**Product**
A toy car kit that runs on a solar module or on a hand-cranked generator. The child builds it, wires it and drives it.

**Who needs it, and why**
- Children from 8 years, at home and in class, who are learning where electric power comes from.
- We are a toy maker with our own toolroom and assembly hall. Shops sell our kits under their own labels.

**Volume and cost**
- 50,000 kits a year.
- Factory cost of 8 euros at most, packing excluded.

**What it must do**
- Run on 3 V nominal, without batteries.
- Reach 0.1 m/s in full sun and 0.15 m/s on hand power, on a level floor.
- Climb a slope of 1 in 10 on hand power.
- Go forward, stop and reverse from a control on the car.
- Let the child roll the car by hand without harm.
- Face the solar module in any compass direction, tilted up to 35°, and keep it there.
- Leave at least 0.8 m of lead between generator and car.

**Building it**
- One small cross-head screwdriver, and no soldering by the child.
- Built and wired in a 45-minute lesson.
- Wires can be changed over again and again with bare fingers.

**Limits**
- Built car: 220 mm long, 150 mm wide and 220 mm high, with the module in any position.
- Whole kit, generator included: 400 g.
- Front of the car: a flat place for the shop's round-ended label, 37 x 12 mm.

**Loads**
- A child leans 110 N on either axle.
- 0.15 N m on the generator's crank.
- 10 N on the direction control.

**Surroundings and standards**
- Dry use, indoors and in the garden.
- EN 71-1 and EN 62115.

---

**1. How little power there is**

A small solar module gives a fraction of a watt, so I start with what the car needs. I allow 0.22 kg for the car without its generator. Tyres of 67 mm fit the size limits and roll 210 mm a turn. With 5.5% rolling resistance, a level floor asks 0.22 × 9.81 × 0.055 × 0.0335 = 0.004 N m at the axle. A slope of 1 in 10 raises that to 0.011 N m.

**2. One source at a time**

A rechargeable cell would let sun and crank share the work. It also brings charging parts, cost and a battery the brief excludes. Wiring both sources in parallel fails too: cranked backward, the generator puts its voltage on the module the wrong way round, and at rest it draws the module's current. So the child connects one source, and the other's leads wait in two spare terminals. The module is a bought 2 V, 0.24 W panel of 56 x 52 mm. A Schottky diode on its plus pad keeps the motor of a rolled car from driving current back into it.

**3. Three spur stages that can be pushed backward**

The bought drive motor turns 3,500 rpm at 3 V. For about 0.2 m/s the axle must turn near 60 rpm, a reduction of about 58.

- A worm would do it in one stage, but it locks when the child pushes the car.
- Two spur stages need a wheel of about 91 teeth. At module 0.5 that is 46 mm across and rises 23 mm above the axle, where the deck leaves 14.5 mm.
- Three stages of 12:45, 12:45 and 12:49 give 57.4:1 with no wheel over 25.2 mm.

I estimate 2.4 mN m at stall and 73% efficiency: 2.4 × 57.4 × 0.73 = 0.1 N m. Continuous torque is about 0.02 N m, against the 0.011 N m of the slope.

The cluster gears turn on 2 x 16 mm steel pins. The last wheel is moulded on the rear axle, which narrows to 6.7 mm where the second wheel passes it.

**4. Axles for a leaning child**

Each wheel takes 55 N.

- Front: the bearing sleeves reach to 15 mm from the tyre's middle. The cored 8 mm shaft has a section modulus of about 34 mm³, so with lead-in and end float 55 × 15.9 / 34 = 26 MPa.
- Rear: the hubs run about 0.4 mm clear of holes in the chassis cheeks and bear there under heavy load. In the neck, with the same 0.5 mm of float, 55 × 22.1 / 29.5 = 41 MPa.

Acetal yields near 65 MPa. A 4 mm steel rod would also carry the load, but it needs separate keyed ends and a pressed-on gear. The cost aim decides for acetal, which moulds gear, keys and screw holes in one piece. Front ends are hexagons and rear ends have two flats, so a child can't mix up the hubs.

**5. A module that follows the sun**

With the sun 30° up, a flat module gets half the light. Tilted 39° toward it, it gets 93%. A fixed hinge tilts about one line only, so the tray snaps onto an 8 mm ball and four sprung fingers hold it by friction. At full tilt the panel's weight asks about 2.5 mN m: 0.027 kg × 9.81 × 15 mm × sin 39°. A skirt then meets the mast and stops the tilt before the neck can lever on the fingers.

The ball stands 148.5 mm above the floor. At full tilt the tray's low edge is still near 130 mm, and the tallest terminals end at 83 mm, so hands fit between.

**6. Terminals for bare fingers**

Screw terminals are slow for a child, and plugs hide the circuit. Closed coil springs clamp a bare wire when bent aside. Four stand in the deck and four on an adapter, which joins source and switch.

The switch is a two-pole reversing type with off in the middle. Two bronze wipers on the lever bridge arcs on a small board. A steel leaf drops into three notches 35° apart, whose flanks meet in crests, so the lever can't rest between places. The slot's ends take the 10 N: where the arm leaves the housing, 10 × 8.2 / 6.5 = 13 MPa.

**7. The same gears in the hand**

The generator uses the car's pinion, clusters, pins and ratio, driven from the slow end. That saves two moulds. At 135 rpm the dynamo turns 7,750 rpm and gives about 3.4 V unloaded. With 0.15 N m on the crank, the last teeth carry 0.15 / 0.01225 = 12 N, and I estimate 30 MPa at their roots. The knob, 39 mm out, then asks 3.8 N. There is no rectifier, so cranking backward reverses the car.

**8. A chassis that everything plugs into**

Cover, wings, switch, adapter and mast push into sockets with small crush ribs. I expect about 30 N in and out. Parts that carry an axle snap in: the front bracket has two hooks, and four chassis hooks hold the gearbox. Only the four wheels need the child's screwdriver. A recess in the nose, about 41 x 13 mm, takes the shop's label.

**Making**

- At 50,000 kits a year, injection moulding suits all the plastic pieces. Walls are mostly 1.5 mm and draft is 1°, or 0.6° on ribs.
- Tinted see-through ABS for body and modules, so the gears show; grey ABS for hubs and front bracket; PC for the slender mast.
- Acetal for gears and front shaft, which run in plain bores.
- TPE for tyres, which must stretch off their cores.
- Wipers are stamped from 0.15 mm phosphor bronze, the leaf from 0.22 mm stainless spring steel.
- Terminals are coiled from 0.6 mm spring wire and nickel-plated.
- Bought: both motors, solar module and its diode, gear pins, foam pads, and fifteen tapping screws of one size, 2.3 x 8.
- Ten leads of 28 AWG. The gearbox halves and ribs in the switch pinch them, and posts in the tray and a screw boss in the generator hitch them, so no pull reaches the solder.

**Assembly and service**

1. Factory: lay motor, pins, gears and axle in the gear case and screw on the lid.
2. Factory: close the switch; solder the adapter's springs and the module's diode; clip the module into its tray on two foam pads; close the generator.
3. Child: snap in the gearbox; stretch on the tyres; fit the front axle, then the rear hubs through the cheeks.
4. Child: plug in cover, wings, terminals, switch, adapter, mast and panel; then wire.
5. Service: plugged modules pull out; gearbox, switch, adapter and generator open with the same screwdriver.

**Check against the brief**

- Length 198 mm of 220, width 133 mm of 150, height 192 mm of 220 at full tilt: met.
- Mass: 290 g estimated against 400 g; to be weighed.
- Speed: 0.14 m/s at 2 V and 0.21 m/s at 3 V, both without load; the diode under rolling takes about 0.3 V and leaves 0.21 × 1.7 / 3 = 0.12 m/s in the sun, of which the level floor's drag takes 0.21 × 0.004 / 0.1 = 0.01; 0.11 against 0.1, and by hand 0.20 against 0.15, to be tested.
- Slope: 0.011 N m needed, about 0.02 available; to be tested.
- 3 V nominal, no batteries: met.
- Forward, stop, reverse: not shown until the switch board's copper arcs, which the model lacks, are laid out.
- Rolling by hand: not met, for want of the slip clutch named under the weak spots. The train turns back, but unless the lever is in the middle the motor then feeds the source; a fast push is to be tested. At 0.5 m/s the motor gives 3 × 0.5 / 0.21 = 7 V against the module's 2 V. The 40 V Schottky diode in the module's plus lead blocks that; a push against the lever's direction puts it on the module the wrong way round, so before release a second diode must go across the module, and be tested.
- Module: full turn and 39° tilt against 35°, met; holding friction to be tested.
- Lead: 1 m, less about 0.1 m inside the generator, against 0.8 m: met.
- 110 N: both shafts hold; tyres, hubs, front bracket, cheeks and deck to be tested.
- Crank at 0.15 N m: tooth life to be tested.
- Control at 10 N: lever met at 13 MPa, where ABS yields near 40; the switch's grip in the deck to be tested.
- One screwdriver, no soldering by the child, and 41 x 13 mm for the 37 x 12 mm label: met.
- Lesson time, repeated wiring, EN 71-1 and EN 62115: to be tested.
- Dry use, indoors and in the garden: not shown; grit in the bores and sun on the ABS are to be tested.
- Volume: moulded, stamped and coiled pieces suit 50,000 a year.
- Cost: not costed; quotes to set against the 8 euros are needed before release. Shared gears, one screw size, moulded axles and the lack of a controller serve it.

Weak spots, all still open:

- The 6 mm mast yields at about 15 N on the ball: 15 × 87.5 / 21.2 = 62 MPa. An 8 mm mast would take 35 N, and goes in unless the buyer settles for 15.
- A hard sideways pull can prise the panel off its ball. The fingers must be shown to survive that, or be reshaped.
- There is no slip clutch. Pressing the car down hard while pushing it can strip teeth. The brief wants rolling without harm, and that need is missed until a slip clutch goes into the drive. It must hold the motor's 0.1 N m at the axle and slip well below 0.15 × 65 / 30 = 0.33 N m, where the last teeth yield. Its torque, its wear and its place in the gearbox have to be worked out, and tested, before release. The model doesn't yet have this clutch.
- There is no fuse, and the lever's middle place is the only off position. The heat of a stalled motor and of shorted leads must be worked out for EN 62115.
- Nothing but the instructions keeps a child from connecting both sources. The second diode has to guard the module here too.

design.py (build123d, millimetres) builds the pieces and their assembly, and ends with product, the parts list, where each made piece names the folder of its shop programs. Its other words: bodies: what moves as one, the first standing still; joins: how the copies of a body hold; joints: a tree, each at 0 in the pose drawn; holds_by: the pair that keeps a setting, or hand, or load; loose: taken away before the rest moves; stops: copies that meet at the end of a range; couples: gears, screws, belts and cables; rolls: how it runs on the floor; cables: drawn only; order: each copy with the way it comes from, and how far; show: about six seconds of the product at work; along: threaded on before the wire is fixed; bends: pressed aside as the other moves; yearly: how many are made in a year; spec: the ratings, loads, sizes and flows of such a product; turn: leaves its place by turning; drives: what moves each axis. Part 1 of 3:

FILE: design.py
"""Toy car kit that runs on a solar module or on a hand generator.

x runs across the car, y from the front axle to the rear, z up from the floor.
"""

from functools import cache
from math import acos, asin, atan2, cos, degrees, pi, radians, sin, sqrt, tan

from build123d import *


# Mouldings
WALL = 1.5
DRAFT = 1
RIB_DRAFT = 0.6
RIB = 1.2
INSIDE_R, ROOT_R = WALL / 2, 0.4  # inside corners between walls, and at the roots of ribs
SHUT_OFF = 3  # where a mould's halves meet along the pull, they lean so many degrees
SLIP = 0.1  # a socket is this much larger than its plug
CRUSH, CRUSH_R = 0.1, 0.3  # each crush rib of a socket stands so far into the plug
CRUSH_L, CRUSH_RAMP = 1.5, 0.8  # four ribs grip each module, which goes in and out with about 30 N
BARB, HOOK_T = 0.7, 1.8  # snap hooks of front bracket and gearbox
SNAP_ROOM = 0.25  # past the barb of a hook whose piece is seated
LAND = 3  # straight length of a socket
PLAY, JOURNAL_PLAY = 0.25, 0.2  # running fits, and the closer ones of gears and lever
LEAD_IN = 0.4
TONGUE_L, TONGUE_T, TONGUE_H, POINT_ANGLE = 14, 2.4, 5, 12  # plug of wings and adapter

# One size of tapping screw serves everywhere
SCREW_D, SCREW_L, SCREW_HEAD_D, SCREW_HEAD_H = 2.3, 8, 4.4, 1.9
PILOT_D, CLEAR_D, BOSS_D, WELL_D = 1.8, 2.5, 4.6, 4.8
SPIGOT = 0.8  # a boss enters the other shell so far
SCREW_SEAT = SPIGOT + WALL
FUNNEL_D = 3.8  # leads a screw's tip into its hole at the foot of a deep well

# Wheels
WHEELBASE = 105
TYRE_R, TYRE_W, TYRE_WALL = 33.5, 24, 1.2
TREAD_DEPTH, TREAD_COUNT = 1.6, 38
SIDEWALL_CREST, SIDEWALL_R, CROWN_W, LUG_FROM, LUG_TAPER = 25, 28.3, 13, 4.7, 12
SHOULDER_R, LUG_POINT, SIDEWALL_RING = 2.5, 2.6, (27.4, 0.35)
MIDDLE_LUG = [(-0.7, 4), (-2.5, 2.3), (-0.3, 0.3), (2.4, 0.3), (2.4, 2.3), (1, 4)]  # round the tyre, and across it
TYRE_STRETCH = 0.45
WHEEL_X = 52
AXLE_Z = TYRE_R
HUB_R, HUB_CROWN, HUB_WALL, HUB_FACE_T, HUB_BAND = 20.5, 14.5, 1.1, 1.6, 0.5
HUB_MOUTH_D, BEAD_W = 6.6, 2.8
DIMPLE_AT, DIMPLE_D, DIMPLE_DEPTH = 11.5, 11, 0.6

# Axles. A child may lean 110 N on either: that is 26 MPa in the front shaft, and 41 in the rear axle's neck
AXLE_D, AXLE_NECK_D, SHAFT_BORE = 8, 6.7, 12  # the neck passes the second wheel of the train
FRONT_HUB_X, REAR_HUB_X, HUB_BOSS_D = 37.5, 20, 10.6  # where the hubs' bosses end
FRONT_KEY, REAR_KEY = (AXLE_D, 6.8, 6), (AXLE_D - 0.1, 6.4, 2)  # diameter, size across the flats, and their number
KEY_L, KEY_PLAY, KEY_WEB = 8.5, 0.1, 2
GATE_D, SMALL_GATE_D = 1.4, 1.1  # pin gates, whose marks stand up to 0.5 proud
GATE_RELIEF = (2.4, 0.6)  # width and depth of the room for those on a geared shaft's end
FRONT_END_X, REAR_END_X = FRONT_HUB_X + KEY_L, REAR_HUB_X + KEY_L
END_FLOAT = 0.5
BRACKET_X, BRACKET_Y, BRACKET_PLUG, HOOK_HEAD = 28.6, 5, (9, 6), 2.2
SLEEVE_X, SLEEVE_D = FRONT_HUB_X - END_FLOAT, 11.2  # the front bearings reach out to the wheels

# Chassis
DECK_Z, SKIRT_Z = 49.5, 39.5
DECK_X, DECK_FRONT, DECK_REAR = 30.5, -35, 131
STEP_X, STEP_ROOT, STEP_TIP = 60, (44.5, 71), (49.5, 69)
CHEEK_R, CHEEK_HOLE_D = 8.5, 11.6  # the rear hubs run clear, and bear here under a heavy load
PEDESTAL_Z = 61
BRACKET_TOWER, BRACKET_TOWER_Y, BRACKET_TOWER_Z = (22, 12.5), 1.5, 59.5
ADAPTER_TOWER = (24, 11)
CHASSIS_SPRINGS = [(side * 26.5, y) for y in (54.5, 68.5) for side in (1, -1)]  # A, B and two spares
CHASSIS_SPRING_Z = 43.5
LEAD_HOLES, LEAD_HOLE_D = [(19, 27.5), (-19, 27.5)], 3
WING_SLOT_X = 25

# Front cover
HOOD_Z, HOOD_X, HOOD_REAR, HOOD_SKIRT_Z = 60.5, 32, -5.5, 50.5
NOSE_Z, NOSE_LIP, NOSE_LIP_H = 30.5, 1.8, 2
NOSE_FOOT, NOSE_BROW, NOSE_BACK = (53.5, -55), (56.5, -37.5), -29  # half width and y of the face's corners
NOSE_FLARE = 18  # of the cheeks, seen from above
NOSE_ARCH = [(-32, HOOD_Z + 1), (-32.3, 58), (-38, 50), (-40.2, 41), (-40.6, NOSE_Z - 1)]
NOTCH_X, NOTCH_Y, NOTCH_SPLAY = 18.5, -49.8, 30
LAMP_X, LAMP_UP, LAMP_D, LAMP_H = 37.5, 17.5, 26, 2.8  # LAMP_UP is measured up the face
BADGE, BADGE_UP, BADGE_DEPTH = (43, 15), 21.5, 0.3
HOOD_PEGS, HOOD_POST_D = [(22, -18.5), (-22, -18.5)], 6.6
HOOD_PLUG = (4.4, 4.4)

# Wings
WING_X, WING_W, WING_Z = 35, 23.5, 72.3
WING_TOP, WING_TIP, WING_KNEE_Z, WING_TIP_Z = 19.5, 36, 56, 52
WING_RIM, WING_BAND = 2.6, (10, 0.4)
WING_WALL, WING_SIDE_T, WING_FOOT_T, WING_FOOT_X, WING_FOOT_L = 1.3, 1.6, 2, 21, 34

# Gear train, the same in car and generator: 45/12 x 45/12 x 49/12 = 57.4
MODULE, PRESSURE_ANGLE, SHIFT, PINION_ADDENDUM, BACKLASH = 0.5, 20, 0.3, 0.9, 0.1
PINION_TEETH, WHEEL_TEETH, LAST_TEETH = 12, 45, 49
TOOTH_ROOT_R = 0.3 * MODULE
WHEEL_W, LAST_W, PINION_W, COLLAR_H, GEAR_FLOAT = 3, 3.5, 4.5, 0.5, 0.2
STAGE = 4  # from one wheel to the next, along the pins
FIRST_WHEEL = 4.5  # from the motor's face
PIN_D, PIN_L, PIN_PLAY, PIN_POST_D = 2, 16, 0.15, 4
PINION_GATE_AT = 1.9  # a ring of pin gates between the bore and the roots of the teeth
GATE_PADS, GATE_PAD_D, GATE_PAD_AT = 3, 2, 3.1  # a cluster gear's pin gates stand on pads beside its collar
PIN_ROOM = 0.35  # at each end of an ISO 2338 pin, which may be 0.5 over its length
CLOSER = 0.05  # under load the gears part by the play of their bores
CENTRES = MODULE * (PINION_TEETH + WHEEL_TEETH) / 2 - CLOSER
LAST_CENTRES = MODULE * (PINION_TEETH + LAST_TEETH) / 2 - CLOSER
TRAIN_L = 2 * CENTRES + LAST_CENTRES
CLUSTER_L = COLLAR_H + WHEEL_W + PINION_W
PIN_SEAT = (PIN_L - CLUSTER_L) / 2 - GEAR_FLOAT
CLUSTERS = [(k * CENTRES, FIRST_WHEEL + (k - 1) * STAGE - COLLAR_H) for k in (1, 2)]  # along the train, and from the motor's face
LAST_WHEEL = FIRST_WHEEL + 2 * STAGE
RATIO = (WHEEL_TEETH / PINION_TEETH) ** 2 * LAST_TEETH / PINION_TEETH

# Motors: size 300 drives the car, size 130 is the dynamo
MOTOR_D, MOTOR_L, MOTOR_CAP, MOTOR_TABS, MOTOR_SHAFT_L, MOTOR_BOSS = 24.4, 12.3, 2.5, 2.5, 8, (6, 1.2)
MOTOR_HOLES = 8.5
DYNAMO_D, DYNAMO_FLATS, DYNAMO_L, DYNAMO_CAP, DYNAMO_TABS, DYNAMO_SHAFT_L, DYNAMO_BOSS = 20.1, 15.1, 25, 5, 3, 9, (6.1, 1.6)
SPINDLE_D, PINION_GRIP = 2, 0.05  # both spindles are bought knurled and drawn smooth
DYNAMO_ROOM, DYNAMO_TOE = 0.4, 4  # end room for the can's tolerance, and the length over which toes guide its front
TAB_AT = 0.33  # tabs stand at this share of the can's diameter

# Gearbox, about the rear axle
CASE_X, CASE_FRONT, CASE_REAR, CASE_H, CASE_CORNER = REAR_HUB_X - END_FLOAT, -58, 14.7, DECK_Z - WALL - AXLE_Z, 8
CASE_WALL, MOTOR_FACE_X = 1.2, -2
CASE_SCREWS = [(11.5, -50), (-10, -20), (-10, 8.6)]
CASE_RIBS, CASE_RIB_T, CASE_RIB_OUT = (-27, -13), 1.8, 2.5
CASE_GUIDES = [(side, y) for side in (1, -1) for y in CASE_RIBS]
CASE_HOOKS, CASE_HOOK_W, CASE_LUG = [(side, y) for side in (1, -1) for y in (-43.5, 11.5)], 4.4, 1
CASE_LEAD_X = -16

# Switch, about its pivot: X across, Y up, Z forward from the seam
SWITCH_Y, PIVOT_Z = -11.3, 74
DRUM_R, DRUM_CENTRE, DRUM_FOOT = 19, -7, HOOD_Z - PIVOT_Z
SWITCH_FRONT, SWITCH_BACK = 7.3, 5.7
SWITCH_PLUG = (28, 5.4)
SWITCH_SCREWS = [(13, -6.8), (-13, -6.8)]
THROW, LEVER_L, LEVER_W, LEVER_T, LEVER_Z = 35, 21, 3.6, 3, 0.4
DISC_R, DETENT_DEPTH, FLANK_R, PIVOT_D = 9.6, 2.5, 8, 3
SWITCH_BOARD_Z, BOARD_T, SWITCH_BOARD_R = -2.6, 1, 17
SWITCH_PADS = {"plus": (-10, -2), "minus": (10, 2), "A": (8.7, -4.1), "B": (-8.7, 4.1)}
SWITCH_EXITS = {"plus": (-5, -8), "minus": (3.5, 6.5), "A": (3, -9), "B": (-1.5, 6.8)}  # where the leads leave the back
WIPER_T, LEAF_T = 0.15, 0.22
WIPER_STRIP, LEAF_STRIP = (WIPER_T, 0.4), (LEAF_T, 2)  # thickness and inner bend radius
FINGERS, FINGER_W, FINGER_RISE, FINGER_TIP = (3.4, 6.4), 1.4, 20, 0.8
WIPER_ROOT, WIPER_END, STUD_Y, STUD_D = 2.2, 5.4, 4, 1.2
WIPER_EDGE, WIPER_NECK = 1.2, 0.4
WIPER_GAP = LEVER_Z - SWITCH_BOARD_Z - BOARD_T
LEAF_L, LEAF_W, LEAF_SPAN, LEAF_Y, LEAF_SLOPE = 31, 5, 28, -9.75, 45
LEAF_PRELOAD = 0.7  # the free leaf stands this much higher than it sits in a notch

# Adapter, about its middle on the pedestals
ADAPTER_Y, ADAPTER = 58.25, (29, 47.5)
ADAPTER_SEAM, ADAPTER_H, COLLAR_D, COLLAR_Z = 4, 9, 8.4, 12
ADAPTER_SPRINGS = [(side * 8, y) for y in (-15.5, 0) for side in (1, -1)]  # 1 to 4
ADAPTER_PLUG_Y, SUMP, SUMP_H = 17, (26, 14), 7
ADAPTER_BOARD, ADAPTER_BOARD_Y, ADAPTER_BOARD_Z = (24.5, 25.5), -7.1, 4.5

# Spring terminals
SPRING_WIRE, SPRING_PITCH, SPRING_COILS, SPRING_FOOT_COILS = 0.6, 0.58, 28, 4
SPRING_FOOT_D, SPRING_ROOT_D, SPRING_TIP_D = 6.6, 5.9, 4.5
SPRING_TAIL = 2.2  # the adapter's springs have a leg through the board
KNEE_RUN, CURL_TILT = 1.35, 9  # the leg's bend begins this far from its corner, and the curl behind it slopes down to the first coil
COLLAR_PLAY = 0.3
SPRING_HOLE_D = 7.1  # in the chassis; the foot's coils bite into four crush ribs

# Mast and panel; the tray is drawn about the ball
MAST_Y, MAST_D, MAST_FOOT_L = 23, 6, 10
MAST_TIP_D, MAST_CORE, BALL_FLAT = 5.8, (2.4, 7), 3.1  # the foot is cored short of the socket's mouth, and a flat keeps the gate's mark inside the ball's round
BALL_Z, BALL_D = 148.5, 8
NECK_D, NECK_L, SHANK_AT = 3.5, 6, 9.5  # from the ball's centre
PANEL_TILT, PANEL_REACH = 25, 39
TRAY, TRAY_CUT, TRAY_PAD, TRAY_PAD_AT = 39, 17, 0.7, (10.5, 15, 18)  # a corner pad's edge at the well, at the rim and atop its ramp
TRAY_RIM_Z, TRAY_EDGE_Z, TRAY_TOP_Z, TRAY_FLOOR_Z = 13, 18.6, 20.2, 10.5
SOLAR, SOLAR_T, SOLAR_Z, SOLAR_PLAY = (52, 56), 2.5, 16, 0.3
CELL, CELL_PITCH, CELL_COUNT, GRID_LINES, SOLAR_PADS = (37, 11), 11.8, 4, 4, 20
CLIP_Y, CLIP_W, CLIP_SLOT, CLIP_BARB = 17, 6, 1.2, 0.5
TRAY_WALL = 1.3
TRAY_R = TRAY_WALL / 2  # inside corners
SOLAR_ROOM = 0.35  # a module of 2.2 to 2.8 latches, and two foam pads press it up against the barbs
DIODE, DIODE_Y = (2.6, 5.1, 2.2), -22.15  # one end is soldered to the module's plus pad, and the other stands clear of that pad
FOAM_PAD, FOAM_PAD_X = (10, 10, 6), 19  # as bought; the module squeezes them by 25 to 35%
SOCKET_D, SOCKET_SLOT, SOCKET_ROOT_Z, SEAT_R, SEAT_RIB = 12.4, 1.2, 8, 2.9, 0.95
SOCKET_PRELOAD, SOCKET_LIP = 0.1, 0.35  # the ball spreads each finger by the first, and by both on its way in
SKIRT_STOP, SKIRT_T = 10.5, 1  # the skirt meets the shank so far from the ball's centre
PANEL_LEAD_HOLES = [(6, -12), (6, 12)]
HITCH_POSTS, HITCH_D = [(7.5, -21), (7.5, 21)], 5  # each lead is hitched round a post between its pad and its hole

# Generator: X along the grip from the cap, Z along the crank shaft from the seam
GENERATOR_AT, GENERATOR_YAW, GENERATOR_PITCH, GENERATOR_ROLL = (82, 159.5), 11.5, 1.5, 15.5
BARREL_R, BARREL_L, GRIP_R, GRIP_H, GRIP_L = 23, 34, 21, 15.5, 96
DYNAMO_X, DYNAMO_FACE = 31, -11
CRANK_X = DYNAMO_X + TRAIN_L
PODS = [(DYNAMO_X, DYNAMO_X, 16.5, 41.5, 5.5, 5.5), (DYNAMO_X + 6, 54, 15, 33, 4, 9), (50, CRANK_X, 12.5, 24, 4, 9.5)]  # from, to, radius, depth, taper, edge
CRANK_BOSS_R, CRANK_BOSS_Z = 14, 16.5
SHELL_SCREWS = [(10, 0), (67, 15.5), (67, -15.5)]
CAP_R, CAP_FLANGE, CAP_OVAL, CAP_SLOT_Y = 20.6, 1.1, (11, 28), 4.6
BARREL_GROOVE = (6, 1, 0.3)  # place, width, depth
GUSSET_W, GUSSET_T = (7, 22), 1  # at the tip and at the floor, on the gear posts
CRANK_SHAFT_D, CRANK_STUB_D, CRANK_HUB_D = 6, 4, 8.4
CRANK_KEY, CRANK_GATE_AT = (CRANK_SHAFT_D, 4.8, 2), 1.8  # the keyed end, and the radius of the pin gates on it
CRANK_R, CRANK_ANGLE, CRANK_Z, CRANK_ARM_T, CRANK_ARM_W = 39, 8, 18.5, 6, (15, 11)
CRANK_DOME_R, CRANK_DOME_Z = 15.5, 33
CRANK_KEY_Z = CRANK_BOSS_Z + END_FLOAT
KNOB_D, KNOB_L, KNOB_CUP, KNOB_FLUTES, KNOB_NECK = (13.6, 11.4), 25, 6.5, 8, (9, 1.4)
KNOB_PIN_D, KNOB_PIN_HEAD, KNOB_KEY, KNOB_TAIL_L = 6.4, 8.2, (5.6, 4.6, 2), 2.8
KNOB_GATE_AT = 2.8  # radius of the pin gates on the end of the pin's head

HAND_LIFT = 80  # the generator lies on the floor, and is picked up to be cranked
LEAD_D, LEAD_PINCH = 1.2, 0.3  # 28 AWG
LOW = (Align.CENTER, Align.CENTER, Align.MIN)
HIGH = (Align.CENTER, Align.CENTER, Align.MAX)


def lean(height, angle=DRAFT):
    """How far a drafted face moves over a height."""
    return abs(height) * tan(radians(angle))


def drafted(sketch, z0, z1, angle=DRAFT):
    """The sketch at true size on z0, drawn in by the draft toward z1."""
    with BuildPart() as prism:
        extrude(sketch, abs(z1 - z0), dir=(0, 0, 1), taper=angle)
        if z1 < z0:
            mirror(about=Plane.XY, mode=Mode.REPLACE)
    return prism.part.translate((0, 0, z0))


def block(size, z0, z1, at=(0, 0), corner=0, angle=DRAFT):
    """A drafted box, at true size on z0."""
    with BuildSketch() as plan:
        with Locations(at):
            RectangleRounded(*size, corner) if corner else Rectangle(*size)
    return drafted(plan.sketch, z0, z1, angle)


def rib(size, tip, root, at=(0, 0), angle=RIB_DRAFT):
    """A rib, at true size on its tip."""
    grown = [side + 2 * lean(tip - root, angle) for side in size]
    return block(grown, root, tip, at, angle=angle)


def edges_at(builder, z):
    """The edges that lie level at height z."""
    return builder.edges().filter_by(lambda edge: all(abs((edge @ along).Z - z) < 1e-4 for along in (0, 0.4, 1)))


def uprights(builder, least=3):
    """The edges that rise by least or more."""
    return builder.edges().filter_by(lambda edge: abs((edge @ 1).Z - (edge @ 0).Z) >= least)


def corners(builder, inside=False, mouth=None):
    """A body's sharp outside edges, or its inside ones, but for those at the height of its mouth. A room's outside edges become the inside corners of the piece that it hollows."""
    met, sharp, rim = {}, [], [] if mouth is None else edges_at(builder, mouth)
    for face in builder.faces():
        for edge in face.edges().filter_by(lambda edge: edge.length > 0.01 and edge not in rim):
            normal = face.normal_at(edge @ 0.5)
            first = met.setdefault(edge, normal)
            if first.get_angle(normal) > 35 and (first.cross(normal).dot(edge % 0.5) > 0) == inside:
                sharp.append(edge)
    return sharp


def roots(room):
    """The corners that the last ribs or bosses have left in a shell's room, above its seam at z = 0."""
    new = room.edges(Select.NEW)
    return [edge for edge in corners(room, mouth=0) if edge in new]


def pocket(size, mouth, floor, at=(0, 0)):
    """A drafted room with round corners, at true size on its mouth."""
    with BuildPart() as room:
        add(block(size, mouth, floor, at))
        fillet(corners(room, mouth=mouth), INSIDE_R)
    return room.part


def turned(points, at=(0, 0)):
    """A round body about z, from its (radius, z) outline."""
    with BuildPart() as body:
        with BuildSketch(Plane.XZ):
            Polygon(*points, align=None)
        revolve(axis=Axis.Z)
    return body.part.translate((*at, 0))


def post(d, tip, root, at=(0, 0), angle=RIB_DRAFT):
    """A drafted boss or core pin, d across at its tip."""
    return turned([(0, tip), (d / 2, tip), (d / 2 + lean(tip - root, angle), root), (0, root)], at)


def bore(d, mouth, end, at=(0, 0), lead=LEAD_IN):
    """A straight hole with a lead-in."""
    way = 1 if end > mouth else -1
    return turned([(0, mouth), (d / 2 + lead, mouth), (d / 2, mouth + way * lead), (d / 2, end), (0, end)], at)


def pilot(mouth, end, at=(0, 0)):
    """The drafted hole in which a screw cuts its thread."""
    r, way = PILOT_D / 2, 1 if end > mouth else -1
    return turned([(0, mouth), (r + 0.25, mouth), (r + 0.02, mouth + way * 0.25), (r + 0.02 - lean(end - mouth, RIB_DRAFT), end), (0, end)], at)


def tongue(size, top, at):
    """A flat plug that points down, straight over its land and then pointed."""
    with BuildPart() as plug:
        add(block(size, top, top - LAND, at, angle=0))
        add(block(size, top - LAND, top - TONGUE_H, at, angle=POINT_ANGLE))
    return plug.part


def crush_ribs(places, foot, land=CRUSH_L):
    """The ribs by which a socket grips its plug."""
    return [turned([(0, foot), (CRUSH_R, foot), (CRUSH_R, foot + land), (CRUSH, foot + land + CRUSH_RAMP), (0, foot + land + CRUSH_RAMP)], at) for at in places]


def round_places(d, at):
    """Places of four crush ribs round a plug of this diameter."""
    return [tuple(Vector(*at) + Vector(d / 2 - CRUSH + CRUSH_R, 0).rotate(Axis.Z, 45 + 90 * k))[:2] for k in range(4)]


def socket(size, top, at, ribs):
    """The hole that guides a plug of this size, with a crush rib in two sides or in all four."""
    x, y = (side / 2 - CRUSH + CRUSH_R for side in size)
    with BuildPart() as hole:
        add(block([side + SLIP for side in size], top, top - LAND - 1, at, angle=0))
        add(block([side + SLIP + 2 * LEAD_IN for side in size], top, top - LEAD_IN, at, angle=45))
        add(crush_ribs([(at[0] + u, at[1] + v) for u, v in ((0, y), (0, -y), (x, 0), (-x, 0))[:ribs]], top - LAND), mode=Mode.SUBTRACT)
    return hole.part


def socket_collar(size, top, at):
    """Deepens a socket in a wall to its full land."""
    return block([side + 2 * RIB for side in size], top - WALL / 2, top - LAND, at)


def widening(outline, width, tip, root, side, y):
    """A snap hook or its window, from its outline in (x, z) on +X. Both widen from the hook's tip by the shut-off angle."""
    with BuildPart() as strip:
        with BuildSketch(Plane.XZ):
            add(outline)
        extrude(amount=width, both=True)
        add(rib((2 * STEP_X, width), tip, root, angle=SHUT_OFF), mode=Mode.INTERSECT)
    return strip.part.rotate(Axis.Z, 90 - 90 * side).translate((0, y, 0))


def window_outline(face, depth, barb, end):
    """The room from a barb to the far side of the hook's floor. Its free side leans, for there the mould shuts."""
    with BuildSketch() as outline:
        Polygon((face - depth, barb), (face, barb), (face + lean(end - barb, RIB_DRAFT), end), (face - depth - lean(end - barb, SHUT_OFF), end), align=None)
    return outline.sketch


def key_outline(key, play=0):
    """Section of a shaft's end: a hexagon, or two flats."""
    d, flats, count = key
    with BuildSketch() as outline:
        if count == 6:
            RegularPolygon((flats + play) / 2, 6, major_radius=False)
        else:
            Circle((d + play) / 2)
            Rectangle(2 * d, flats + play, mode=Mode.INTERSECT)
    return outline.sketch


def key_end(key, root, tip):
    """A keyed shaft end with its lead-in."""
    edge = tip - LEAD_IN if tip > root else tip + LEAD_IN
    with BuildPart() as end:
        add(drafted(key_outline(key), root, edge, RIB_DRAFT))
        add(drafted(key_outline(key, -2 * lean(edge - root, RIB_DRAFT)), edge, tip, 30))
        if key[2] == 6:  # clears the socket's round corners
            fillet(end.edges().filter_by(Plane.XY, reverse=True), INSIDE_R)
    return end.part


def key_socket(key, mouth, face):
    """A hub's keyed socket, the web behind it and the screw's well up to the face."""
    seat = mouth + KEY_L + KEY_WEB
    with BuildPart() as room:
        add(drafted(key_outline(key, KEY_PLAY), mouth, mouth + KEY_L, RIB_DRAFT))
        add(drafted(key_outline(key, KEY_PLAY + LEAD_IN), mouth, mouth + LEAD_IN, 30))
        if key[2] == 6:
            fillet(room.edges().filter_by(Plane.XY, reverse=True), INSIDE_R)
        else:  # room for the gates' marks on the shaft's end
            with BuildSketch(mode=Mode.PRIVATE) as relief:
                SlotOverall(key[0] - 0.3, GATE_RELIEF[0])
            add(drafted(relief.sketch, mouth + KEY_L, mouth + KEY_L + GATE_RELIEF[1]))
        add(bore(CLEAR_D, seat, mouth + 1, lead=(FUNNEL_D - CLEAR_D) / 2))
        add(post(WELL_D, seat, face))
    return room.part


# ---------------------------------------------------------------- wheels


def tyre_section(inset=0):
    """The tyre's section in (radius, z): sidewalls, shoulders and crown."""
    half, crown = TYRE_W / 2 - inset, TYRE_R - TREAD_DEPTH - inset
    ring = (SIDEWALL_R - inset / 3, half - 0.6)
    bead = (HUB_R + 1.4, TYRE_W / 2 - 0.6 - BEAD_W) if inset else (HUB_R + 0.6, half - 0.9)
    with BuildSketch() as section:
        with BuildLine():
            ThreePointArc(bead, (SIDEWALL_CREST, half), ring)
            TangentArc((crown, CROWN_W / 2), ring, tangent=(0, 1))
            Polyline((crown, CROWN_W / 2), (crown, 0), (0, 0), (0, bead[1]), bead)
        make_face()
        mirror(about=Plane.XZ)
    return section.sketch


def make_tyre():
    pitch, root, side = 360 / TREAD_COUNT, TYRE_R - TREAD_DEPTH - 0.4, TYRE_W / 2
    with BuildPart() as shoulder:  # a bar that stands square over the shoulder, pointed at its inner end
        with BuildSketch(Plane.XZ) as bar:
            Polygon((SIDEWALL_R + 0.5, LUG_FROM), (TYRE_R, LUG_FROM), (TYRE_R, side - 1.2), (SIDEWALL_R + 0.5, side - 0.3), align=None)
            fillet(bar.vertices().group_by(Axis.X)[-1].sort_by(Axis.Y)[-1], SHOULDER_R)
            add(tyre_section(inset=0.4), mode=Mode.SUBTRACT)
        revolve(axis=Axis.Z, revolution_arc=0.55 * pitch)
        with BuildSketch(Plane.YZ):
            Polygon((-0.5, LUG_FROM + LUG_POINT), (-0.5, LUG_FROM - 0.5), (2, LUG_FROM - 0.5), align=None)
        extrude(amount=TYRE_R + 1, dir=(1, 0, 0), mode=Mode.SUBTRACT)
    with BuildPart() as middle:  # a slanted block beside the middle line
        with BuildSketch(Plane.YZ.offset(root)):
            Polygon(*MIDDLE_LUG, align=None)
        extrude(amount=TYRE_R - root - 0.08, dir=(1, 0, 0), taper=LUG_TAPER)
    row = [shoulder.part, middle.part.rotate(Axis.Z, 0.65 * pitch)]
    row += [lug.rotate(Axis.X, 180).rotate(Axis.Z, 1.08 * pitch) for lug in row]
    with BuildPart() as tyre:
        with BuildSketch(Plane.XZ):
            add(tyre_section())
            with Locations(*[(SIDEWALL_RING[0], way * (side - 0.4)) for way in (1, -1)]):  # a fine ring on each sidewall
                Circle(SIDEWALL_RING[1])
            add(tyre_section(inset=TYRE_WALL), mode=Mode.SUBTRACT)  # hollow inside
            seat, mouth = HUB_R - TYRE_STRETCH, TYRE_W / 2 - 0.9
            Polygon((0, -mouth - 1), (seat + 1.8, -mouth - 1), (seat, 0.8 - mouth), (seat, mouth - 0.8), (seat + 1.8, mouth + 1), (0, mouth + 1), align=None, mode=Mode.SUBTRACT)
        revolve(axis=Axis.Z)
        with PolarLocations(0, TREAD_COUNT, -0.65 * pitch):
            add(row, clean=False)
    return tyre.part


def hub(key, boss_x):
    """A domed drum about the tyre's middle, with a long boss that reaches in to the shaft."""
    rim, band, end = TYRE_W / 2 - 1.5, TYRE_W / 2 - 1.5 - BEAD_W, boss_x - WHEEL_X
    edge = (HUB_R - 1.6, rim + 1.9)
    dome_r = (edge[0] ** 2 + (HUB_CROWN - edge[1]) ** 2) / (2 * (HUB_CROWN - edge[1]))
    inner = HUB_R - HUB_WALL
    with BuildPart() as wheel:
        with BuildSketch(Plane.XZ) as section:
            with BuildLine():
                CenterArc((0, HUB_CROWN - dome_r), dome_r, 90, -degrees(asin(edge[0] / dome_r)))
                RadiusArc(edge, (HUB_R, rim), 2)
                Polyline((HUB_R, rim), (HUB_R, band), (HUB_R + HUB_BAND - 0.15, band - 0.5), (HUB_R + HUB_BAND, 0), (HUB_R + HUB_BAND - 0.15, 0.5 - band),
                         (HUB_R, -band), (HUB_R - 0.06, -rim - 0.8), (inner + 0.1, -rim - 0.8), (inner - 0.15, edge[1] - HUB_FACE_T))
                RadiusArc((inner - 0.15, edge[1] - HUB_FACE_T), (0, HUB_CROWN - HUB_FACE_T), -dome_r)
                Line((0, HUB_CROWN - HUB_FACE_T), (0, HUB_CROWN))
            make_face()
            boss, root = HUB_BOSS_D / 2, HUB_CROWN - 1
            Polygon((0, end), (boss, end), (boss + lean(root - end, RIB_DRAFT), root), (0, root), align=None)
            fillet([section.vertices().sort_by_distance((r, edge[1] - HUB_FACE_T))[0] for r in (boss, inner)], INSIDE_R)
        revolve(axis=Axis.Z)
        ball = (DIMPLE_D ** 2 / 4 + DIMPLE_DEPTH ** 2) / (2 * DIMPLE_DEPTH) * 1.6
        reach, slope = dome_r + ball - DIMPLE_DEPTH, DIMPLE_AT / dome_r
        for k in range(3):
            with Locations(Rot(0, 0, 120 * k + 30) * Pos(reach * sin(slope), 0, HUB_CROWN - dome_r + reach * cos(slope))):
                Sphere(ball, rotation=(90, 0, 0), mode=Mode.SUBTRACT)
        add(key_socket(key, end, HUB_CROWN + 1), mode=Mode.SUBTRACT)
        add(post(WELL_D, HUB_CROWN - (HUB_MOUTH_D - WELL_D) / 2, HUB_CROWN, angle=45), mode=Mode.SUBTRACT)
    return wheel.part


def make_front_hub():
    return hub(FRONT_KEY, FRONT_HUB_X)


def make_rear_hub():
    return hub(REAR_KEY, REAR_HUB_X)


def shaft_slot(side, low, high, web=1.1, width=1.6, reach=AXLE_D):
    """Cores a rod along z from its side toward y, to within web of its axis.."""
    with BuildSketch() as slot:
        with Locations((0, (low + high) / 2)):
            SlotOverall(high - low, width + 2 * lean(reach - web, RIB_DRAFT), rotation=90)
    return drafted(slot.sketch, -side * reach, -side * web, RIB_DRAFT).rotate(Axis.X, 90)


def make_front_shaft():
    slot = FRONT_END_X - SHAFT_BORE - WALL
    with BuildPart() as shaft:
        r = AXLE_D / 2
        add(turned([(0, -FRONT_HUB_X), (r - 0.05, -FRONT_HUB_X), (r, 0.3 - FRONT_HUB_X), (r, FRONT_HUB_X - 0.3), (r - 0.05, FRONT_HUB_X), (0, FRONT_HUB_X)]))
        for side in (1, -1):
            add(key_end(FRONT_KEY, side * FRONT_HUB_X, side * FRONT_END_X))
            add(pilot(side * FRONT_END_X, side * (FRONT_END_X - SHAFT_BORE)), mode=Mode.SUBTRACT)
            add(shaft_slot(side, -slot, slot), mode=Mode.SUBTRACT)
    return shaft.part


def sleeve_bore(side):
    """A bearing of the front bracket, along X; it widens toward the wheel by its draft."""
    inner = BRACKET_X - LAND - 1
    r, mouth = (AXLE_D + PLAY) / 2, (AXLE_D + PLAY) / 2 + lean(SLEEVE_X - inner, RIB_DRAFT)
    steps = [(0, inner), (r, inner), (mouth, SLEEVE_X - LEAD_IN), (mouth + LEAD_IN, SLEEVE_X), (0, SLEEVE_X)]
    return turned([(radius, side * x) for radius, x in steps]).rotate(Axis.Y, 90)


def make_front_bracket():
    """A fork about the front axle: X across, Y up, Z along the car."""
    beam, top = AXLE_D / 2 + 2, DECK_Z - WALL - AXLE_Z
    barb, hook_x = BRACKET_TOWER_Z - AXLE_Z + SNAP_ROOM, (BRACKET_PLUG[0] - HOOK_T) / 2
    bay = (BRACKET_X - WALL - BRACKET_PLUG[0] / 2 - RIB) / 2
    bays = [(0, BRACKET_PLUG[0] - 2 * HOOK_T), *[(side * (BRACKET_PLUG[0] / 2 + bay / 2 + k * (bay + RIB)), bay) for side in (1, -1) for k in (0, 1)]]
    with BuildSketch() as fork:
        with Locations((0, top / 2)):
            Rectangle(2 * BRACKET_X, top)
        chamfer(fork.vertices().group_by(Axis.Y)[-1], INSIDE_R)  # clears the round corners under the deck
        with Locations((0, beam - 10)):
            RectangleRounded(2 * (BRACKET_X - LAND), 20, INSIDE_R, mode=Mode.SUBTRACT)
    with BuildPart() as bracket:
        for side in (1, -1):
            add(drafted(fork.sketch, 0, side * BRACKET_Y, RIB_DRAFT))
        chamfer([e for e in bracket.edges() if abs(e.center().Z) > BRACKET_Y - 1 and (e.center().Y > top - 1 or abs(e.center().X) > BRACKET_X - 1)], 0.6)  # leads in between the deck's stops
        with BuildSketch() as hooks:
            with Locations((0, top - 0.05)):
                Rectangle(2 * BRACKET_PLUG[0], 1, align=(Align.CENTER, Align.MAX))
            with Locations((hook_x, barb), (-hook_x, barb)):
                Rectangle(HOOK_T, barb - top + 1, align=(Align.CENTER, Align.MAX))
            fillet([v for v in hooks.vertices().group_by(Axis.Y)[1] if abs(v.X) < BRACKET_PLUG[0] - 1], INSIDE_R)
        extrude(amount=BRACKET_PLUG[1] / 2, both=True)
        for side in (1, -1):
            add(lying(SLEEVE_D, side * (BRACKET_X - LAND - 0.1), side * SLEEVE_X, 0))
            add(sleeve_bore(side), mode=Mode.SUBTRACT)
            add(block((HOOK_T + BARB, BRACKET_PLUG[1]), barb, barb + HOOK_HEAD, (side * (hook_x + BARB / 2), 0), angle=20).rotate(Axis.X, -90))
            for x, length in bays:
                add(pocket((length, top - beam - 2 * WALL), side * BRACKET_Y, side * WALL / 2, (x, (top + beam) / 2)), mode=Mode.SUBTRACT)
    return bracket.part


# ---------------------------------------------------------------- body


def deck_plan(inset=0):
    side = [(DECK_X, DECK_FRONT), (DECK_X, STEP_ROOT[0]), (STEP_X, STEP_TIP[0]), (STEP_X, STEP_TIP[1]), (DECK_X, STEP_ROOT[1]), (DECK_X, DECK_REAR)]
    with BuildSketch() as plan:
        Polygon(*side, *[(-x, y) for x, y in reversed(side)], align=None)
        if inset:
            offset(amount=-inset, kind=Kind.INTERSECTION)
        else:
            fillet([v for v in plan.vertices() if abs(v.X) > DECK_X + 5 or not STEP_ROOT[0] - 5 < v.Y < STEP_ROOT[1] + 5], 2.2)
    return plan.sketch


# Hollow towers on the deck: size, top, middle
TOWERS = [(BRACKET_TOWER, BRACKET_TOWER_Z, (0, BRACKET_TOWER_Y)), *[(ADAPTER_TOWER, PEDESTAL_Z, (0, ADAPTER_Y + y)) for y in (-ADAPTER_PLUG_Y, ADAPTER_PLUG_Y)]]
SWITCH_PLUG_AT = (0, SWITCH_Y - SWITCH_PLUG[1] / 2)
# Rectangular sockets: plug, top, middle, crush ribs
SOCKETS = [(SWITCH_PLUG, DECK_Z, SWITCH_PLUG_AT, 4), *[(HOOD_PLUG, DECK_Z, at, 2) for at in HOOD_PEGS],
           *[((TONGUE_L, TONGUE_T), PEDESTAL_Z, (0, ADAPTER_Y + y), 2) for y in (-ADAPTER_PLUG_Y, ADAPTER_PLUG_Y)],
           *[((TONGUE_T, TONGUE_L), DECK_Z, (x, WHEELBASE), 4) for x in (WING_SLOT_X, -WING_SLOT_X)]]
CASE_HOOK_X, CASE_BARB_Z = CASE_X + CASE_LUG + SLIP, AXLE_Z - SNAP_ROOM


def case_rib(side, y, play=0):
    """One of the four ribs on the gearbox, which slide in their guides."""
    return block((2 * CASE_RIB_OUT + play, CASE_RIB_T + play), 0, CASE_H - 0.5, (side * (CASE_X - 0.05), y), angle=RIB_DRAFT)


def case_hook(side, y):
    """Hangs from the deck, and snaps under a lug of the gearbox.."""
    tip, under, nose, back = CASE_BARB_Z - HOOK_HEAD, DECK_Z - WALL, CASE_HOOK_X - SLIP - BARB, CASE_HOOK_X + HOOK_T
    root = back + lean(under - tip, RIB_DRAFT)
    with BuildSketch() as outline:
        Polygon((CASE_HOOK_X, under + WALL / 2), (CASE_HOOK_X, CASE_BARB_Z), (nose, CASE_BARB_Z), (nose, CASE_BARB_Z - 0.5), (CASE_HOOK_X + 0.2, tip),
                (back, tip), (root, under), (root + WALL, under), (root + WALL, under + WALL / 2), align=None)
        fillet(outline.vertices().sort_by_distance((root, under))[0], INSIDE_R)
    return widening(outline.sketch, CASE_HOOK_W, tip, DECK_Z + 1, side, WHEELBASE + y)


def hook_window(side, y):
    """The room over a hook's barb, through the deck.."""
    return widening(window_outline(CASE_HOOK_X, 1.5, CASE_BARB_Z, DECK_Z + 1), CASE_HOOK_W, CASE_BARB_Z - HOOK_HEAD, DECK_Z + 1, side, WHEELBASE + y)


def bracket_socket():
    """The hole for the front bracket's hooks, which come from below."""
    x, mouth = (BRACKET_PLUG[0] + SLIP) / 2, BRACKET_TOWER_Z - LAND
    side = [(x, BRACKET_TOWER_Z + 1), (x, mouth + 2 * BARB), (x + BARB, mouth)]
    with BuildPart() as hole:
        with BuildSketch(Plane.XZ):
            Polygon(*side, *[(-u, z) for u, z in reversed(side)], align=None)
        extrude(amount=(BRACKET_PLUG[1] + SLIP) / 2, both=True)
    return hole.part


def chassis_room():
    """The hollow under the deck, round what stands in it.."""
    under, skirt = DECK_Z - WALL, DECK_X - WALL
    spring_wells = [post(SPRING_HOLE_D + 2 * RIB, CHASSIS_SPRING_Z - RIB, DECK_Z, at) for at in CHASSIS_SPRINGS]
    with BuildPart() as steps:  # the skirt runs on as a rib under each step
        add(drafted(deck_plan(WALL), SKIRT_Z, under))
        add(rib((2 * (skirt + RIB), 3 * DECK_REAR), SKIRT_Z, under), mode=Mode.SUBTRACT)
        fillet(corners(steps, mouth=SKIRT_Z), INSIDE_R)
    with BuildPart() as room:
        add(block((2 * skirt, DECK_REAR - DECK_FRONT - 2 * WALL), SKIRT_Z, under, (0, (DECK_FRONT + DECK_REAR) / 2)))
        add(rib((2 * DECK_X, RIB), SKIRT_Z + 2, under, (0, MAST_Y)), mode=Mode.SUBTRACT)  # carries the mast
        with GridLocations(2 * skirt - 8, 2 * (BRACKET_Y + SLIP) + RIB, 2, 2):  # four stops take a knock on a front wheel
            add(rib((9, RIB), under - 2 * LAND, under), mode=Mode.SUBTRACT)
        add(rib((2 * CASE_X, RIB), SKIRT_Z + 2, under, (0, WHEELBASE + CASE_FRONT - 0.7)), mode=Mode.SUBTRACT)  # the gearbox stands against this wall
        for side, y in CASE_GUIDES:
            add(rib((CASE_RIB_OUT + RIB - 0.2, CASE_RIB_T + 2 * RIB), SKIRT_Z, under, (side * (CASE_X + 0.1 + (CASE_RIB_OUT + RIB) / 2), WHEELBASE + y)), mode=Mode.SUBTRACT)
        add(spring_wells, mode=Mode.SUBTRACT)
        fillet(edges_at(room, under) + [e for e in uprights(room) if abs(e.center().X) > skirt - 0.2], INSIDE_R)
        add(steps.part.cut(*spring_wells))
        for side, y in CASE_GUIDES:
            add(case_rib(side, y, SLIP).translate((0, WHEELBASE, AXLE_Z)))
        for size, top, at in TOWERS:
            add(pocket([side - 2 * WALL + 2 * lean(1) for side in size], under - 1, top - WALL, at))
        for size, top, at, _ in SOCKETS:
            add(socket_collar(size, top, at), mode=Mode.SUBTRACT)
        add(socket_collar((BRACKET_PLUG[0] + 2 * BARB, BRACKET_PLUG[1]), BRACKET_TOWER_Z, (0, 0)), mode=Mode.SUBTRACT)
    return room.part


def make_chassis():
    under = DECK_Z - WALL
    with BuildPart() as cheeks:  # the rear hubs pass through them
        with BuildSketch(Plane.YZ):
            Polygon(*[(WHEELBASE + y * CHEEK_R, z) for y, z in ((-2.4, SKIRT_Z), (-0.8, AXLE_Z - CHEEK_R), (0.8, AXLE_Z - CHEEK_R), (2.4, SKIRT_Z))], align=None)
        extrude(amount=DECK_X + 1, both=True)
        add(block((2 * DECK_X, 60), SKIRT_Z, AXLE_Z - CHEEK_R, (0, WHEELBASE), angle=RIB_DRAFT), mode=Mode.INTERSECT)
        add(rib((2 * (DECK_X - WALL), 60), SKIRT_Z, AXLE_Z - CHEEK_R, (0, WHEELBASE)), mode=Mode.SUBTRACT)
    with BuildPart() as chassis:
        add(drafted(deck_plan(), SKIRT_Z, DECK_Z))
        fillet(chassis.faces().sort_by(Axis.Z)[-1].edges(), 0.8)
        for size, top, at in TOWERS:
            add(block(size, DECK_Z, top, at, corner=1))
        add(post(MAST_D + 2 * RIB, PEDESTAL_Z, DECK_Z, (0, MAST_Y), DRAFT))
        add(rib((RIB, 29), DECK_Z + 5, DECK_Z, (0, MAST_Y - 1)))
        fillet([e for e in edges_at(chassis, DECK_Z) if abs(e.center().X) < ADAPTER_TOWER[0] and DECK_FRONT + 5 < e.center().Y < DECK_REAR - 5], INSIDE_R)
        add(chassis_room(), mode=Mode.SUBTRACT)
        add(cheeks.part)
        with Locations((0, WHEELBASE, AXLE_Z)):
            Cylinder(CHEEK_HOLE_D / 2, 2 * DECK_X + 2, rotation=(0, 90, 0), mode=Mode.SUBTRACT)
        for plug in SOCKETS:
            add(socket(*plug), mode=Mode.SUBTRACT)
        add(bracket_socket(), mode=Mode.SUBTRACT)
        add([case_hook(*hook) for hook in CASE_HOOKS])
        add([hook_window(*hook) for hook in CASE_HOOKS], mode=Mode.SUBTRACT)
        for at in CHASSIS_SPRINGS:
            add(post(SPRING_HOLE_D, CHASSIS_SPRING_Z, DECK_Z, at), mode=Mode.SUBTRACT)
            fillet(edges_at(chassis, CHASSIS_SPRING_Z).sort_by_distance((*at, CHASSIS_SPRING_Z))[0], ROOT_R)
            add(crush_ribs(round_places(SPRING_FOOT_D, at), CHASSIS_SPRING_Z, SPRING_FOOT_H))
        floor = PEDESTAL_Z - MAST_FOOT_L
        add(post(MAST_TIP_D + SLIP, floor, PEDESTAL_Z, (0, MAST_Y)), mode=Mode.SUBTRACT)
        add(post(MAST_D - 0.2, PEDESTAL_Z - LEAD_IN, PEDESTAL_Z, (0, MAST_Y), 45), mode=Mode.SUBTRACT)
        add(crush_ribs(round_places(MAST_TIP_D, (0, MAST_Y)), floor, LEAD_IN + CRUSH_L))
        for at in LEAD_HOLES:
            add(post(LEAD_HOLE_D, DECK_Z, under - 1, at, 0), mode=Mode.SUBTRACT)
    return chassis.part


NOSE_SLOPE = atan2(NOSE_BROW[1] - NOSE_FOOT[1], HOOD_Z - NOSE_Z)
NOSE_FACE = Plane((0, NOSE_FOOT[1], NOSE_Z), x_dir=(1, 0, 0), z_dir=(0, -cos(NOSE_SLOPE), sin(NOSE_SLOPE)))


def nose_corners(z, inset=0, back=NOSE_BACK):
    """The nose's outline at height z."""
    share = (z - NOSE_Z) / (HOOD_Z - NOSE_Z)
    x, y = (low + share * (high - low) for low, high in zip(NOSE_FOOT, NOSE_BROW))
    x, y = x - inset * 0.7, y + inset / cos(NOSE_SLOPE)
    wide = x + lean(back - y, NOSE_FLARE)
    return [(-x, y), (x, y), (wide, back), (-wide, back)]


def nose_notch(inset=0):
    """The recess between the two halves of the lip."""
    x, y = NOTCH_X + inset * 0.6, NOTCH_Y + inset
    with BuildSketch() as plan:
        Polygon((x, y), (-x, y), (-x - lean(12, NOTCH_SPLAY), y - 12), (x + lean(12, NOTCH_SPLAY), y - 12), align=None)
        offset(amount=lean(16, 2), kind=Kind.INTERSECTION)
    return drafted(plan.sketch, NOSE_Z + 15, NOSE_Z - 1, 2)


def lamp_dome(side, inset=0):
    ball = (LAMP_D ** 2 / 4 + LAMP_H ** 2) / (2 * LAMP_H)
    with BuildPart() as dome:
        with Locations(NOSE_FACE.location * Pos(side * LAMP_X, LAMP_UP, LAMP_H - ball)):
            Sphere(ball - inset, rotation=(90, 0, -90))
        split(bisect_by=NOSE_FACE.offset(-inset - 0.3))
    return dome.part


@cache
def nose_skin():
    with BuildPart() as skin:
        for z in (NOSE_Z, HOOD_Z):
            with BuildSketch(Plane.XY.offset(z)):
                Polygon(*nose_corners(z), align=None)
        loft(ruled=True)
        fillet([e for e in skin.edges() if e.center().Y < NOSE_BACK - 1 and e.center().Z > NOSE_Z + 1], 1.6)
        with BuildSketch(Plane.XY.offset(NOSE_Z)) as lip:
            Polygon(*nose_corners(NOSE_Z, -NOSE_LIP * cos(NOSE_SLOPE)), align=None)
            fillet(lip.vertices().group_by(Axis.Y)[0], 2.5)
        extrude(amount=NOSE_LIP_H, taper=3)
        add(nose_notch(), mode=Mode.SUBTRACT)
    return skin.part


def hood_body(inset=0, foot=HOOD_SKIRT_Z):
    """The flat part behind the nose, which carries the switch."""
    with BuildPart() as hood:
        for z in (foot, HOOD_Z - inset):
            front = NOSE_FOOT[1] + (z - NOSE_Z) * tan(NOSE_SLOPE) + (1.6 if not inset else 1)
            x, rear = HOOD_X - inset + lean(HOOD_Z - z), HOOD_REAR - inset + lean(HOOD_Z - z)
            with BuildSketch(Plane.XY.offset(z)):
                Polygon((-x, front), (x, front), (x, rear), (-x, rear), align=None)
        loft(ruled=True)
        if inset:
            fillet([e for e in hood.edges() if e.center().Y > NOSE_BACK and e.center().Z > foot + 1], INSIDE_R)
    return hood.part

def make_front_cover():
    ribs = [rib((RIB - 0.2, 20), HOOD_SKIRT_Z, HOOD_Z - 1, (side * (HOOD_X - WALL / 2 + 0.05), NOSE_ARCH[0][0] - 9)) for side in (1, -1)]  # carry the hood's sides on under the nose
    with BuildPart() as room:
        for z in (NOSE_Z - 0.5, HOOD_Z - WALL):
            with BuildSketch(Plane.XY.offset(z)):
                Polygon(*nose_corners(z, WALL, NOSE_BACK + 1), align=None)
        loft(ruled=True)
        fillet([e for e in room.edges() if e.center().Y < NOSE_BACK and e.center().Z > NOSE_Z], INSIDE_R)
        add(nose_notch(WALL), mode=Mode.SUBTRACT)
        fillet([e for e in corners(room) if abs(e.center().X) < HOOD_X and NOSE_Z < e.center().Z < HOOD_SKIRT_Z], INSIDE_R)
        for side in (1, -1):
            add(lamp_dome(side, WALL))
        add(ribs, mode=Mode.SUBTRACT)
    with BuildPart() as hood:
        add(hood_body())
        add(hood_body(WALL, HOOD_SKIRT_Z - 1), mode=Mode.SUBTRACT)
        add(rib((3 * HOOD_X, 40), HOOD_Z - WALL, HOOD_SKIRT_Z - 1, (0, NOSE_ARCH[0][0] + 0.2 - 20), SHUT_OFF), mode=Mode.SUBTRACT)
        add(ribs)
        add(hood_body(), mode=Mode.INTERSECT)
    with BuildPart() as cover:
        add(nose_skin())
        for side in (1, -1):
            add(lamp_dome(side))
        add(room.part, mode=Mode.SUBTRACT)
        with BuildSketch(Plane.YZ):  # the cheeks stand clear of the tyres
            with BuildLine():
                ThreePointArc(*NOSE_ARCH[1:4])
                Polyline(*NOSE_ARCH[3:], (0, NOSE_Z - 1), (0, HOOD_Z + 1), *NOSE_ARCH[:2])
            make_face()
        extrude(amount=70, both=True, mode=Mode.SUBTRACT)
        add(hood.part)
        with BuildSketch(NOSE_FACE.offset(0.1)):  # seat of the badge
            with Locations((0, BADGE_UP)):
                SlotOverall(*BADGE)
        extrude(amount=-BADGE_DEPTH - 0.1, taper=62, mode=Mode.SUBTRACT)
        for at in HOOD_PEGS:
            add(post(HOOD_POST_D, DECK_Z, HOOD_Z - WALL / 2, at))
            fillet(cover.edges(Select.NEW), INSIDE_R)
            add(tongue(HOOD_PLUG, DECK_Z, at))
            add(post(2.1, HOOD_Z - WALL, DECK_Z - TONGUE_H, at), mode=Mode.SUBTRACT)
        add(block([side + 2 * PLAY for side in SWITCH_PLUG], HOOD_Z - WALL - 0.5, HOOD_Z + 1, SWITCH_PLUG_AT, angle=0), mode=Mode.SUBTRACT)
    return cover.part


def wing_outline(inset, foot):
    """The wing's arch in (y, z), about the rear axle."""
    knee = inset * tan(pi / 8)
    side = [(WING_TIP - inset + lean(WING_KNEE_Z - foot, 3), foot), (WING_TIP - inset, WING_KNEE_Z - knee), (WING_TOP - knee, WING_Z - inset)]
    return [*side, *[(-y, z) for y, z in reversed(side)]]


def wing_body(inset=0, foot=DECK_Z):
    with BuildPart() as arch:
        with BuildSketch(Plane.YZ):
            Polygon(*wing_outline(inset, foot), align=None)
        extrude(amount=2 * WING_X)
        add(block((WING_W - 2 * inset + 2 * lean(WING_Z - foot, RIB_DRAFT), 99), foot, WING_Z + 1, (WING_X + WING_W / 2, 0), angle=RIB_DRAFT), mode=Mode.INTERSECT)
    return arch.part


def wing_opening():
    """The outer side is open under a narrow rim."""
    with BuildPart() as opening:
        with BuildSketch(Plane.YZ.offset(WING_X + WING_W / 2)):
            Polygon(*wing_outline(WING_RIM, DECK_Z - 1), align=None)
        extrude(amount=WING_W)
    return opening.part


def make_wing():
    with BuildPart() as opening:
        add(wing_opening())
        with Locations((WING_X, 0, WING_TIP_Z)):
            Box(3 * WING_W, 3 * WING_TIP, 10, align=HIGH)
        add(block((8, WING_FOOT_L), WING_Z, DECK_Z - 1, (WING_X, 0)), mode=Mode.SUBTRACT)
    with BuildPart() as room:
        add(wing_body(WING_WALL, DECK_Z - 1))
        add(rib((2 * WING_SIDE_T, 3 * WING_TIP), DECK_Z - 2, WING_Z, (WING_X - 0.2, 0)), mode=Mode.SUBTRACT)
        fillet(corners(room, mouth=DECK_Z - 1), WING_WALL / 2)
    with BuildPart() as wing:
        add(wing_body())
        add(room.part, mode=Mode.SUBTRACT)
        add(opening.part, mode=Mode.SUBTRACT)
        add(block((WING_BAND[0], 2 * WING_TOP - 2), WING_Z, WING_Z + WING_BAND[1], (WING_X + WING_W / 2, 0), angle=20))
        add(block((WING_X + 0.5 - WING_FOOT_X, WING_FOOT_L - 2), DECK_Z, DECK_Z + WING_FOOT_T, ((WING_X + 0.5 + WING_FOOT_X) / 2, 0)))
        fillet(edges_at(wing, DECK_Z + WING_FOOT_T).sort_by(Axis.X)[-1], INSIDE_R)
        add(tongue((TONGUE_T, TONGUE_L), DECK_Z, (WING_SLOT_X, 0)))
    return wing.part


# ---------------------------------------------------------------- gear train


def gear_outline(teeth):
    """Involute teeth with rounded roots, the first on +X. Pinions are shifted out and wheels in."""
    shift, addendum = (SHIFT, PINION_ADDENDUM) if teeth == PINION_TEETH else (-SHIFT, 1)
    pitch, angle = MODULE * teeth / 2, radians(PRESSURE_ANGLE)
    base, root, tip = pitch * cos(angle), pitch + MODULE * (shift - 1.25), pitch + MODULE * (shift + addendum)
    thick = MODULE * (pi / 2 + 2 * shift * tan(angle)) - BACKLASH / 2
    centres = root + TOOTH_ROOT_R
    if centres > base:  # a wheel's fillets meet the involute, a pinion's the radial flank under it
        foot, aside = sqrt(base ** 2 + (sqrt(centres ** 2 - base ** 2) - TOOTH_ROOT_R) ** 2), TOOTH_ROOT_R / base
    else:
        foot, aside = sqrt(centres ** 2 - TOOTH_ROOT_R ** 2), asin(TOOTH_ROOT_R / centres)
    start = max(base, foot)

    def flank(r, tooth, side):
        roll = acos(min(base / r, 1))
        turn = 2 * pi * tooth / teeth + side * (thick / (2 * pitch) + tan(angle) - angle - tan(roll) + roll)
        return Vector(r * cos(turn), r * sin(turn))

    def root_fillet(tooth, side):
        centre = flank(centres, tooth, side).rotate(Axis.Z, side * degrees(aside))
        upper, lower = flank(foot, tooth, side), centre * root / centres
        return upper, centre + (upper + lower - 2 * centre).normalized() * TOOTH_ROOT_R, lower

    edges = []
    for k in range(teeth):
        rise, fall = ([flank(r, k, side) for r in (start, (start + tip) / 2, tip)] for side in (-1, 1))
        down, up = root_fillet(k, 1), root_fillet(k + 1, -1)
        runs = [rise, (rise[2], fall[2]), fall[::-1], (fall[0], down[0]), down, (down[2], up[2]), up[::-1], (up[0], flank(start, k + 1, -1))]
        edges += [Edge.make_three_point_arc(*points) if len(points) == 3 else Edge.make_line(*points) for points in runs if points[0] != points[-1]]
    return Face(Wire(edges))


def make_pinion():
    with BuildPart() as pinion:
        extrude(gear_outline(PINION_TEETH), PINION_W)
        add(bore(SPINDLE_D - PINION_GRIP, 0, PINION_W, lead=0.25), mode=Mode.SUBTRACT)
    return pinion.part


def make_cluster_gear():
    with BuildPart() as cluster:
        Cylinder(PIN_POST_D / 2 + 0.3, COLLAR_H, align=LOW)
        extrude(Pos(0, 0, COLLAR_H) * gear_outline(WHEEL_TEETH), WHEEL_W)
        extrude(Pos(0, 0, COLLAR_H + WHEEL_W) * gear_outline(PINION_TEETH), PINION_W)
        with BuildSketch(Plane.XY.offset(COLLAR_H)):  # the web is thinner than the rim
            Circle(MODULE * WHEEL_TEETH / 2 - 2.4)
            Circle(PIN_POST_D / 2 + 0.3, mode=Mode.SUBTRACT)
            with PolarLocations(GATE_PAD_AT, GATE_PADS):  # the gates' marks on these pads stay behind the collar's thrust face
                Circle(GATE_PAD_D / 2, mode=Mode.SUBTRACT)
        extrude(amount=WHEEL_W / 2, mode=Mode.SUBTRACT)
        add(bore(PIN_D + PIN_PLAY, 0, CLUSTER_L, lead=0.25), mode=Mode.SUBTRACT)
    return cluster.part


def last_wheel(z, hub_r):
    with BuildPart() as wheel:
        extrude(Pos(0, 0, z) * gear_outline(LAST_TEETH), LAST_W)
        with BuildSketch(Plane.XY.offset(z + LAST_W)):
            Circle(MODULE * LAST_TEETH / 2 - 2.4)
            Circle(hub_r, mode=Mode.SUBTRACT)
        extrude(amount=-1, mode=Mode.SUBTRACT)
    return wheel.part


AXLE_WHEEL = MOTOR_FACE_X + LAST_WHEEL
AXLE_NECK, AXLE_SLOT = AXLE_WHEEL - STAGE - 1, 0.8 + SHAFT_BORE - REAR_END_X  # where the neck and the coring begin


def make_axle_gear():
    """The last wheel and the rear axle in one; z is the car's x."""
    wheel, shoulder, r, neck = AXLE_WHEEL, CASE_X - LAND + 0.5 - GEAR_FLOAT, AXLE_D / 2, AXLE_NECK_D / 2
    end = r - lean(REAR_HUB_X - shoulder, RIB_DRAFT)
    with BuildPart() as axle:
        add(last_wheel(wheel, r + 0.9))
        add(turned([(0, -REAR_HUB_X), (end, -REAR_HUB_X), (r, -shoulder), (r, AXLE_NECK - 1.5), (neck, AXLE_NECK), (neck, wheel - 0.5), (neck + 0.5, wheel), (neck + 0.5, wheel + 1), (r + 0.7, wheel + 1),
                    (r + 0.6, shoulder), (r, shoulder), (end, REAR_HUB_X), (0, REAR_HUB_X)]))
        for side in (1, -1):
            add(key_end(REAR_KEY, side * REAR_HUB_X, side * REAR_END_X))
        add(pilot(REAR_END_X, wheel - 2), mode=Mode.SUBTRACT)
        add(pilot(-REAR_END_X, SHAFT_BORE - REAR_END_X), mode=Mode.SUBTRACT)
        add([shaft_slot(side, AXLE_SLOT, AXLE_NECK - 0.5) for side in (1, -1)], mode=Mode.SUBTRACT)
    return axle.part


def make_crank_gear():
    wheel, r = DYNAMO_FACE + LAST_WHEEL, CRANK_SHAFT_D / 2
    foot, top = wheel - STAGE - COLLAR_H, wheel + LAST_W + COLLAR_H
    with BuildPart() as gear:
        add(last_wheel(wheel, 4.2))
        add(turned([(0, foot - LAND), (CRANK_STUB_D / 2 - 0.3, foot - LAND), (CRANK_STUB_D / 2, foot - LAND + 0.3), (CRANK_STUB_D / 2, foot), (r - 0.2, foot), (r, wheel),
                    (4, wheel), (4, top), (r + 0.15, top), (r, CRANK_KEY_Z - LAND), (r, CRANK_KEY_Z), (0, CRANK_KEY_Z)]))
        add(key_end(CRANK_KEY, CRANK_KEY_Z, CRANK_KEY_Z + KEY_L))
        add(pilot(CRANK_KEY_Z + KEY_L, top + 1), mode=Mode.SUBTRACT)
        add(post(PILOT_D, top - 1, foot - LAND), mode=Mode.SUBTRACT)
    return gear.part


def motor_can(d, flats, length, cap, tabs, boss):
    """A small brushed motor; its face is z = 0."""
    with BuildPart() as motor:
        for shrink, top, depth in ((0, 0, length - cap), (1, cap - length, cap)):
            with BuildSketch(Plane.XY.offset(top)):
                Circle((d - shrink) / 2)
                Rectangle(d + 1, flats - shrink, mode=Mode.INTERSECT)
            extrude(amount=-depth)
        fillet(motor.faces().sort_by(Axis.Z)[-1].edges(), 0.9)
        Cylinder(boss[0] / 2, boss[1], align=LOW)
        Cylinder(SPINDLE_D / 2 + 0.02, 2 * boss[1] + 2, mode=Mode.SUBTRACT)
        with Locations((0, 0, -length)):
            Cylinder(boss[0] / 2, tabs / 2, align=HIGH)
            with GridLocations(2 * TAB_AT * d, 0, 2, 1):
                Box(0.4, d / 10, tabs, align=HIGH)
    return motor.part


def motor_spindle(length, boss):
    with BuildPart() as spindle:
        with Locations((0, 0, length)):
            Cylinder(SPINDLE_D / 2, length + boss[1] + 0.9, align=HIGH)
        chamfer(spindle.edges().group_by(Axis.Z)[-1], 0.2)
    return spindle.part
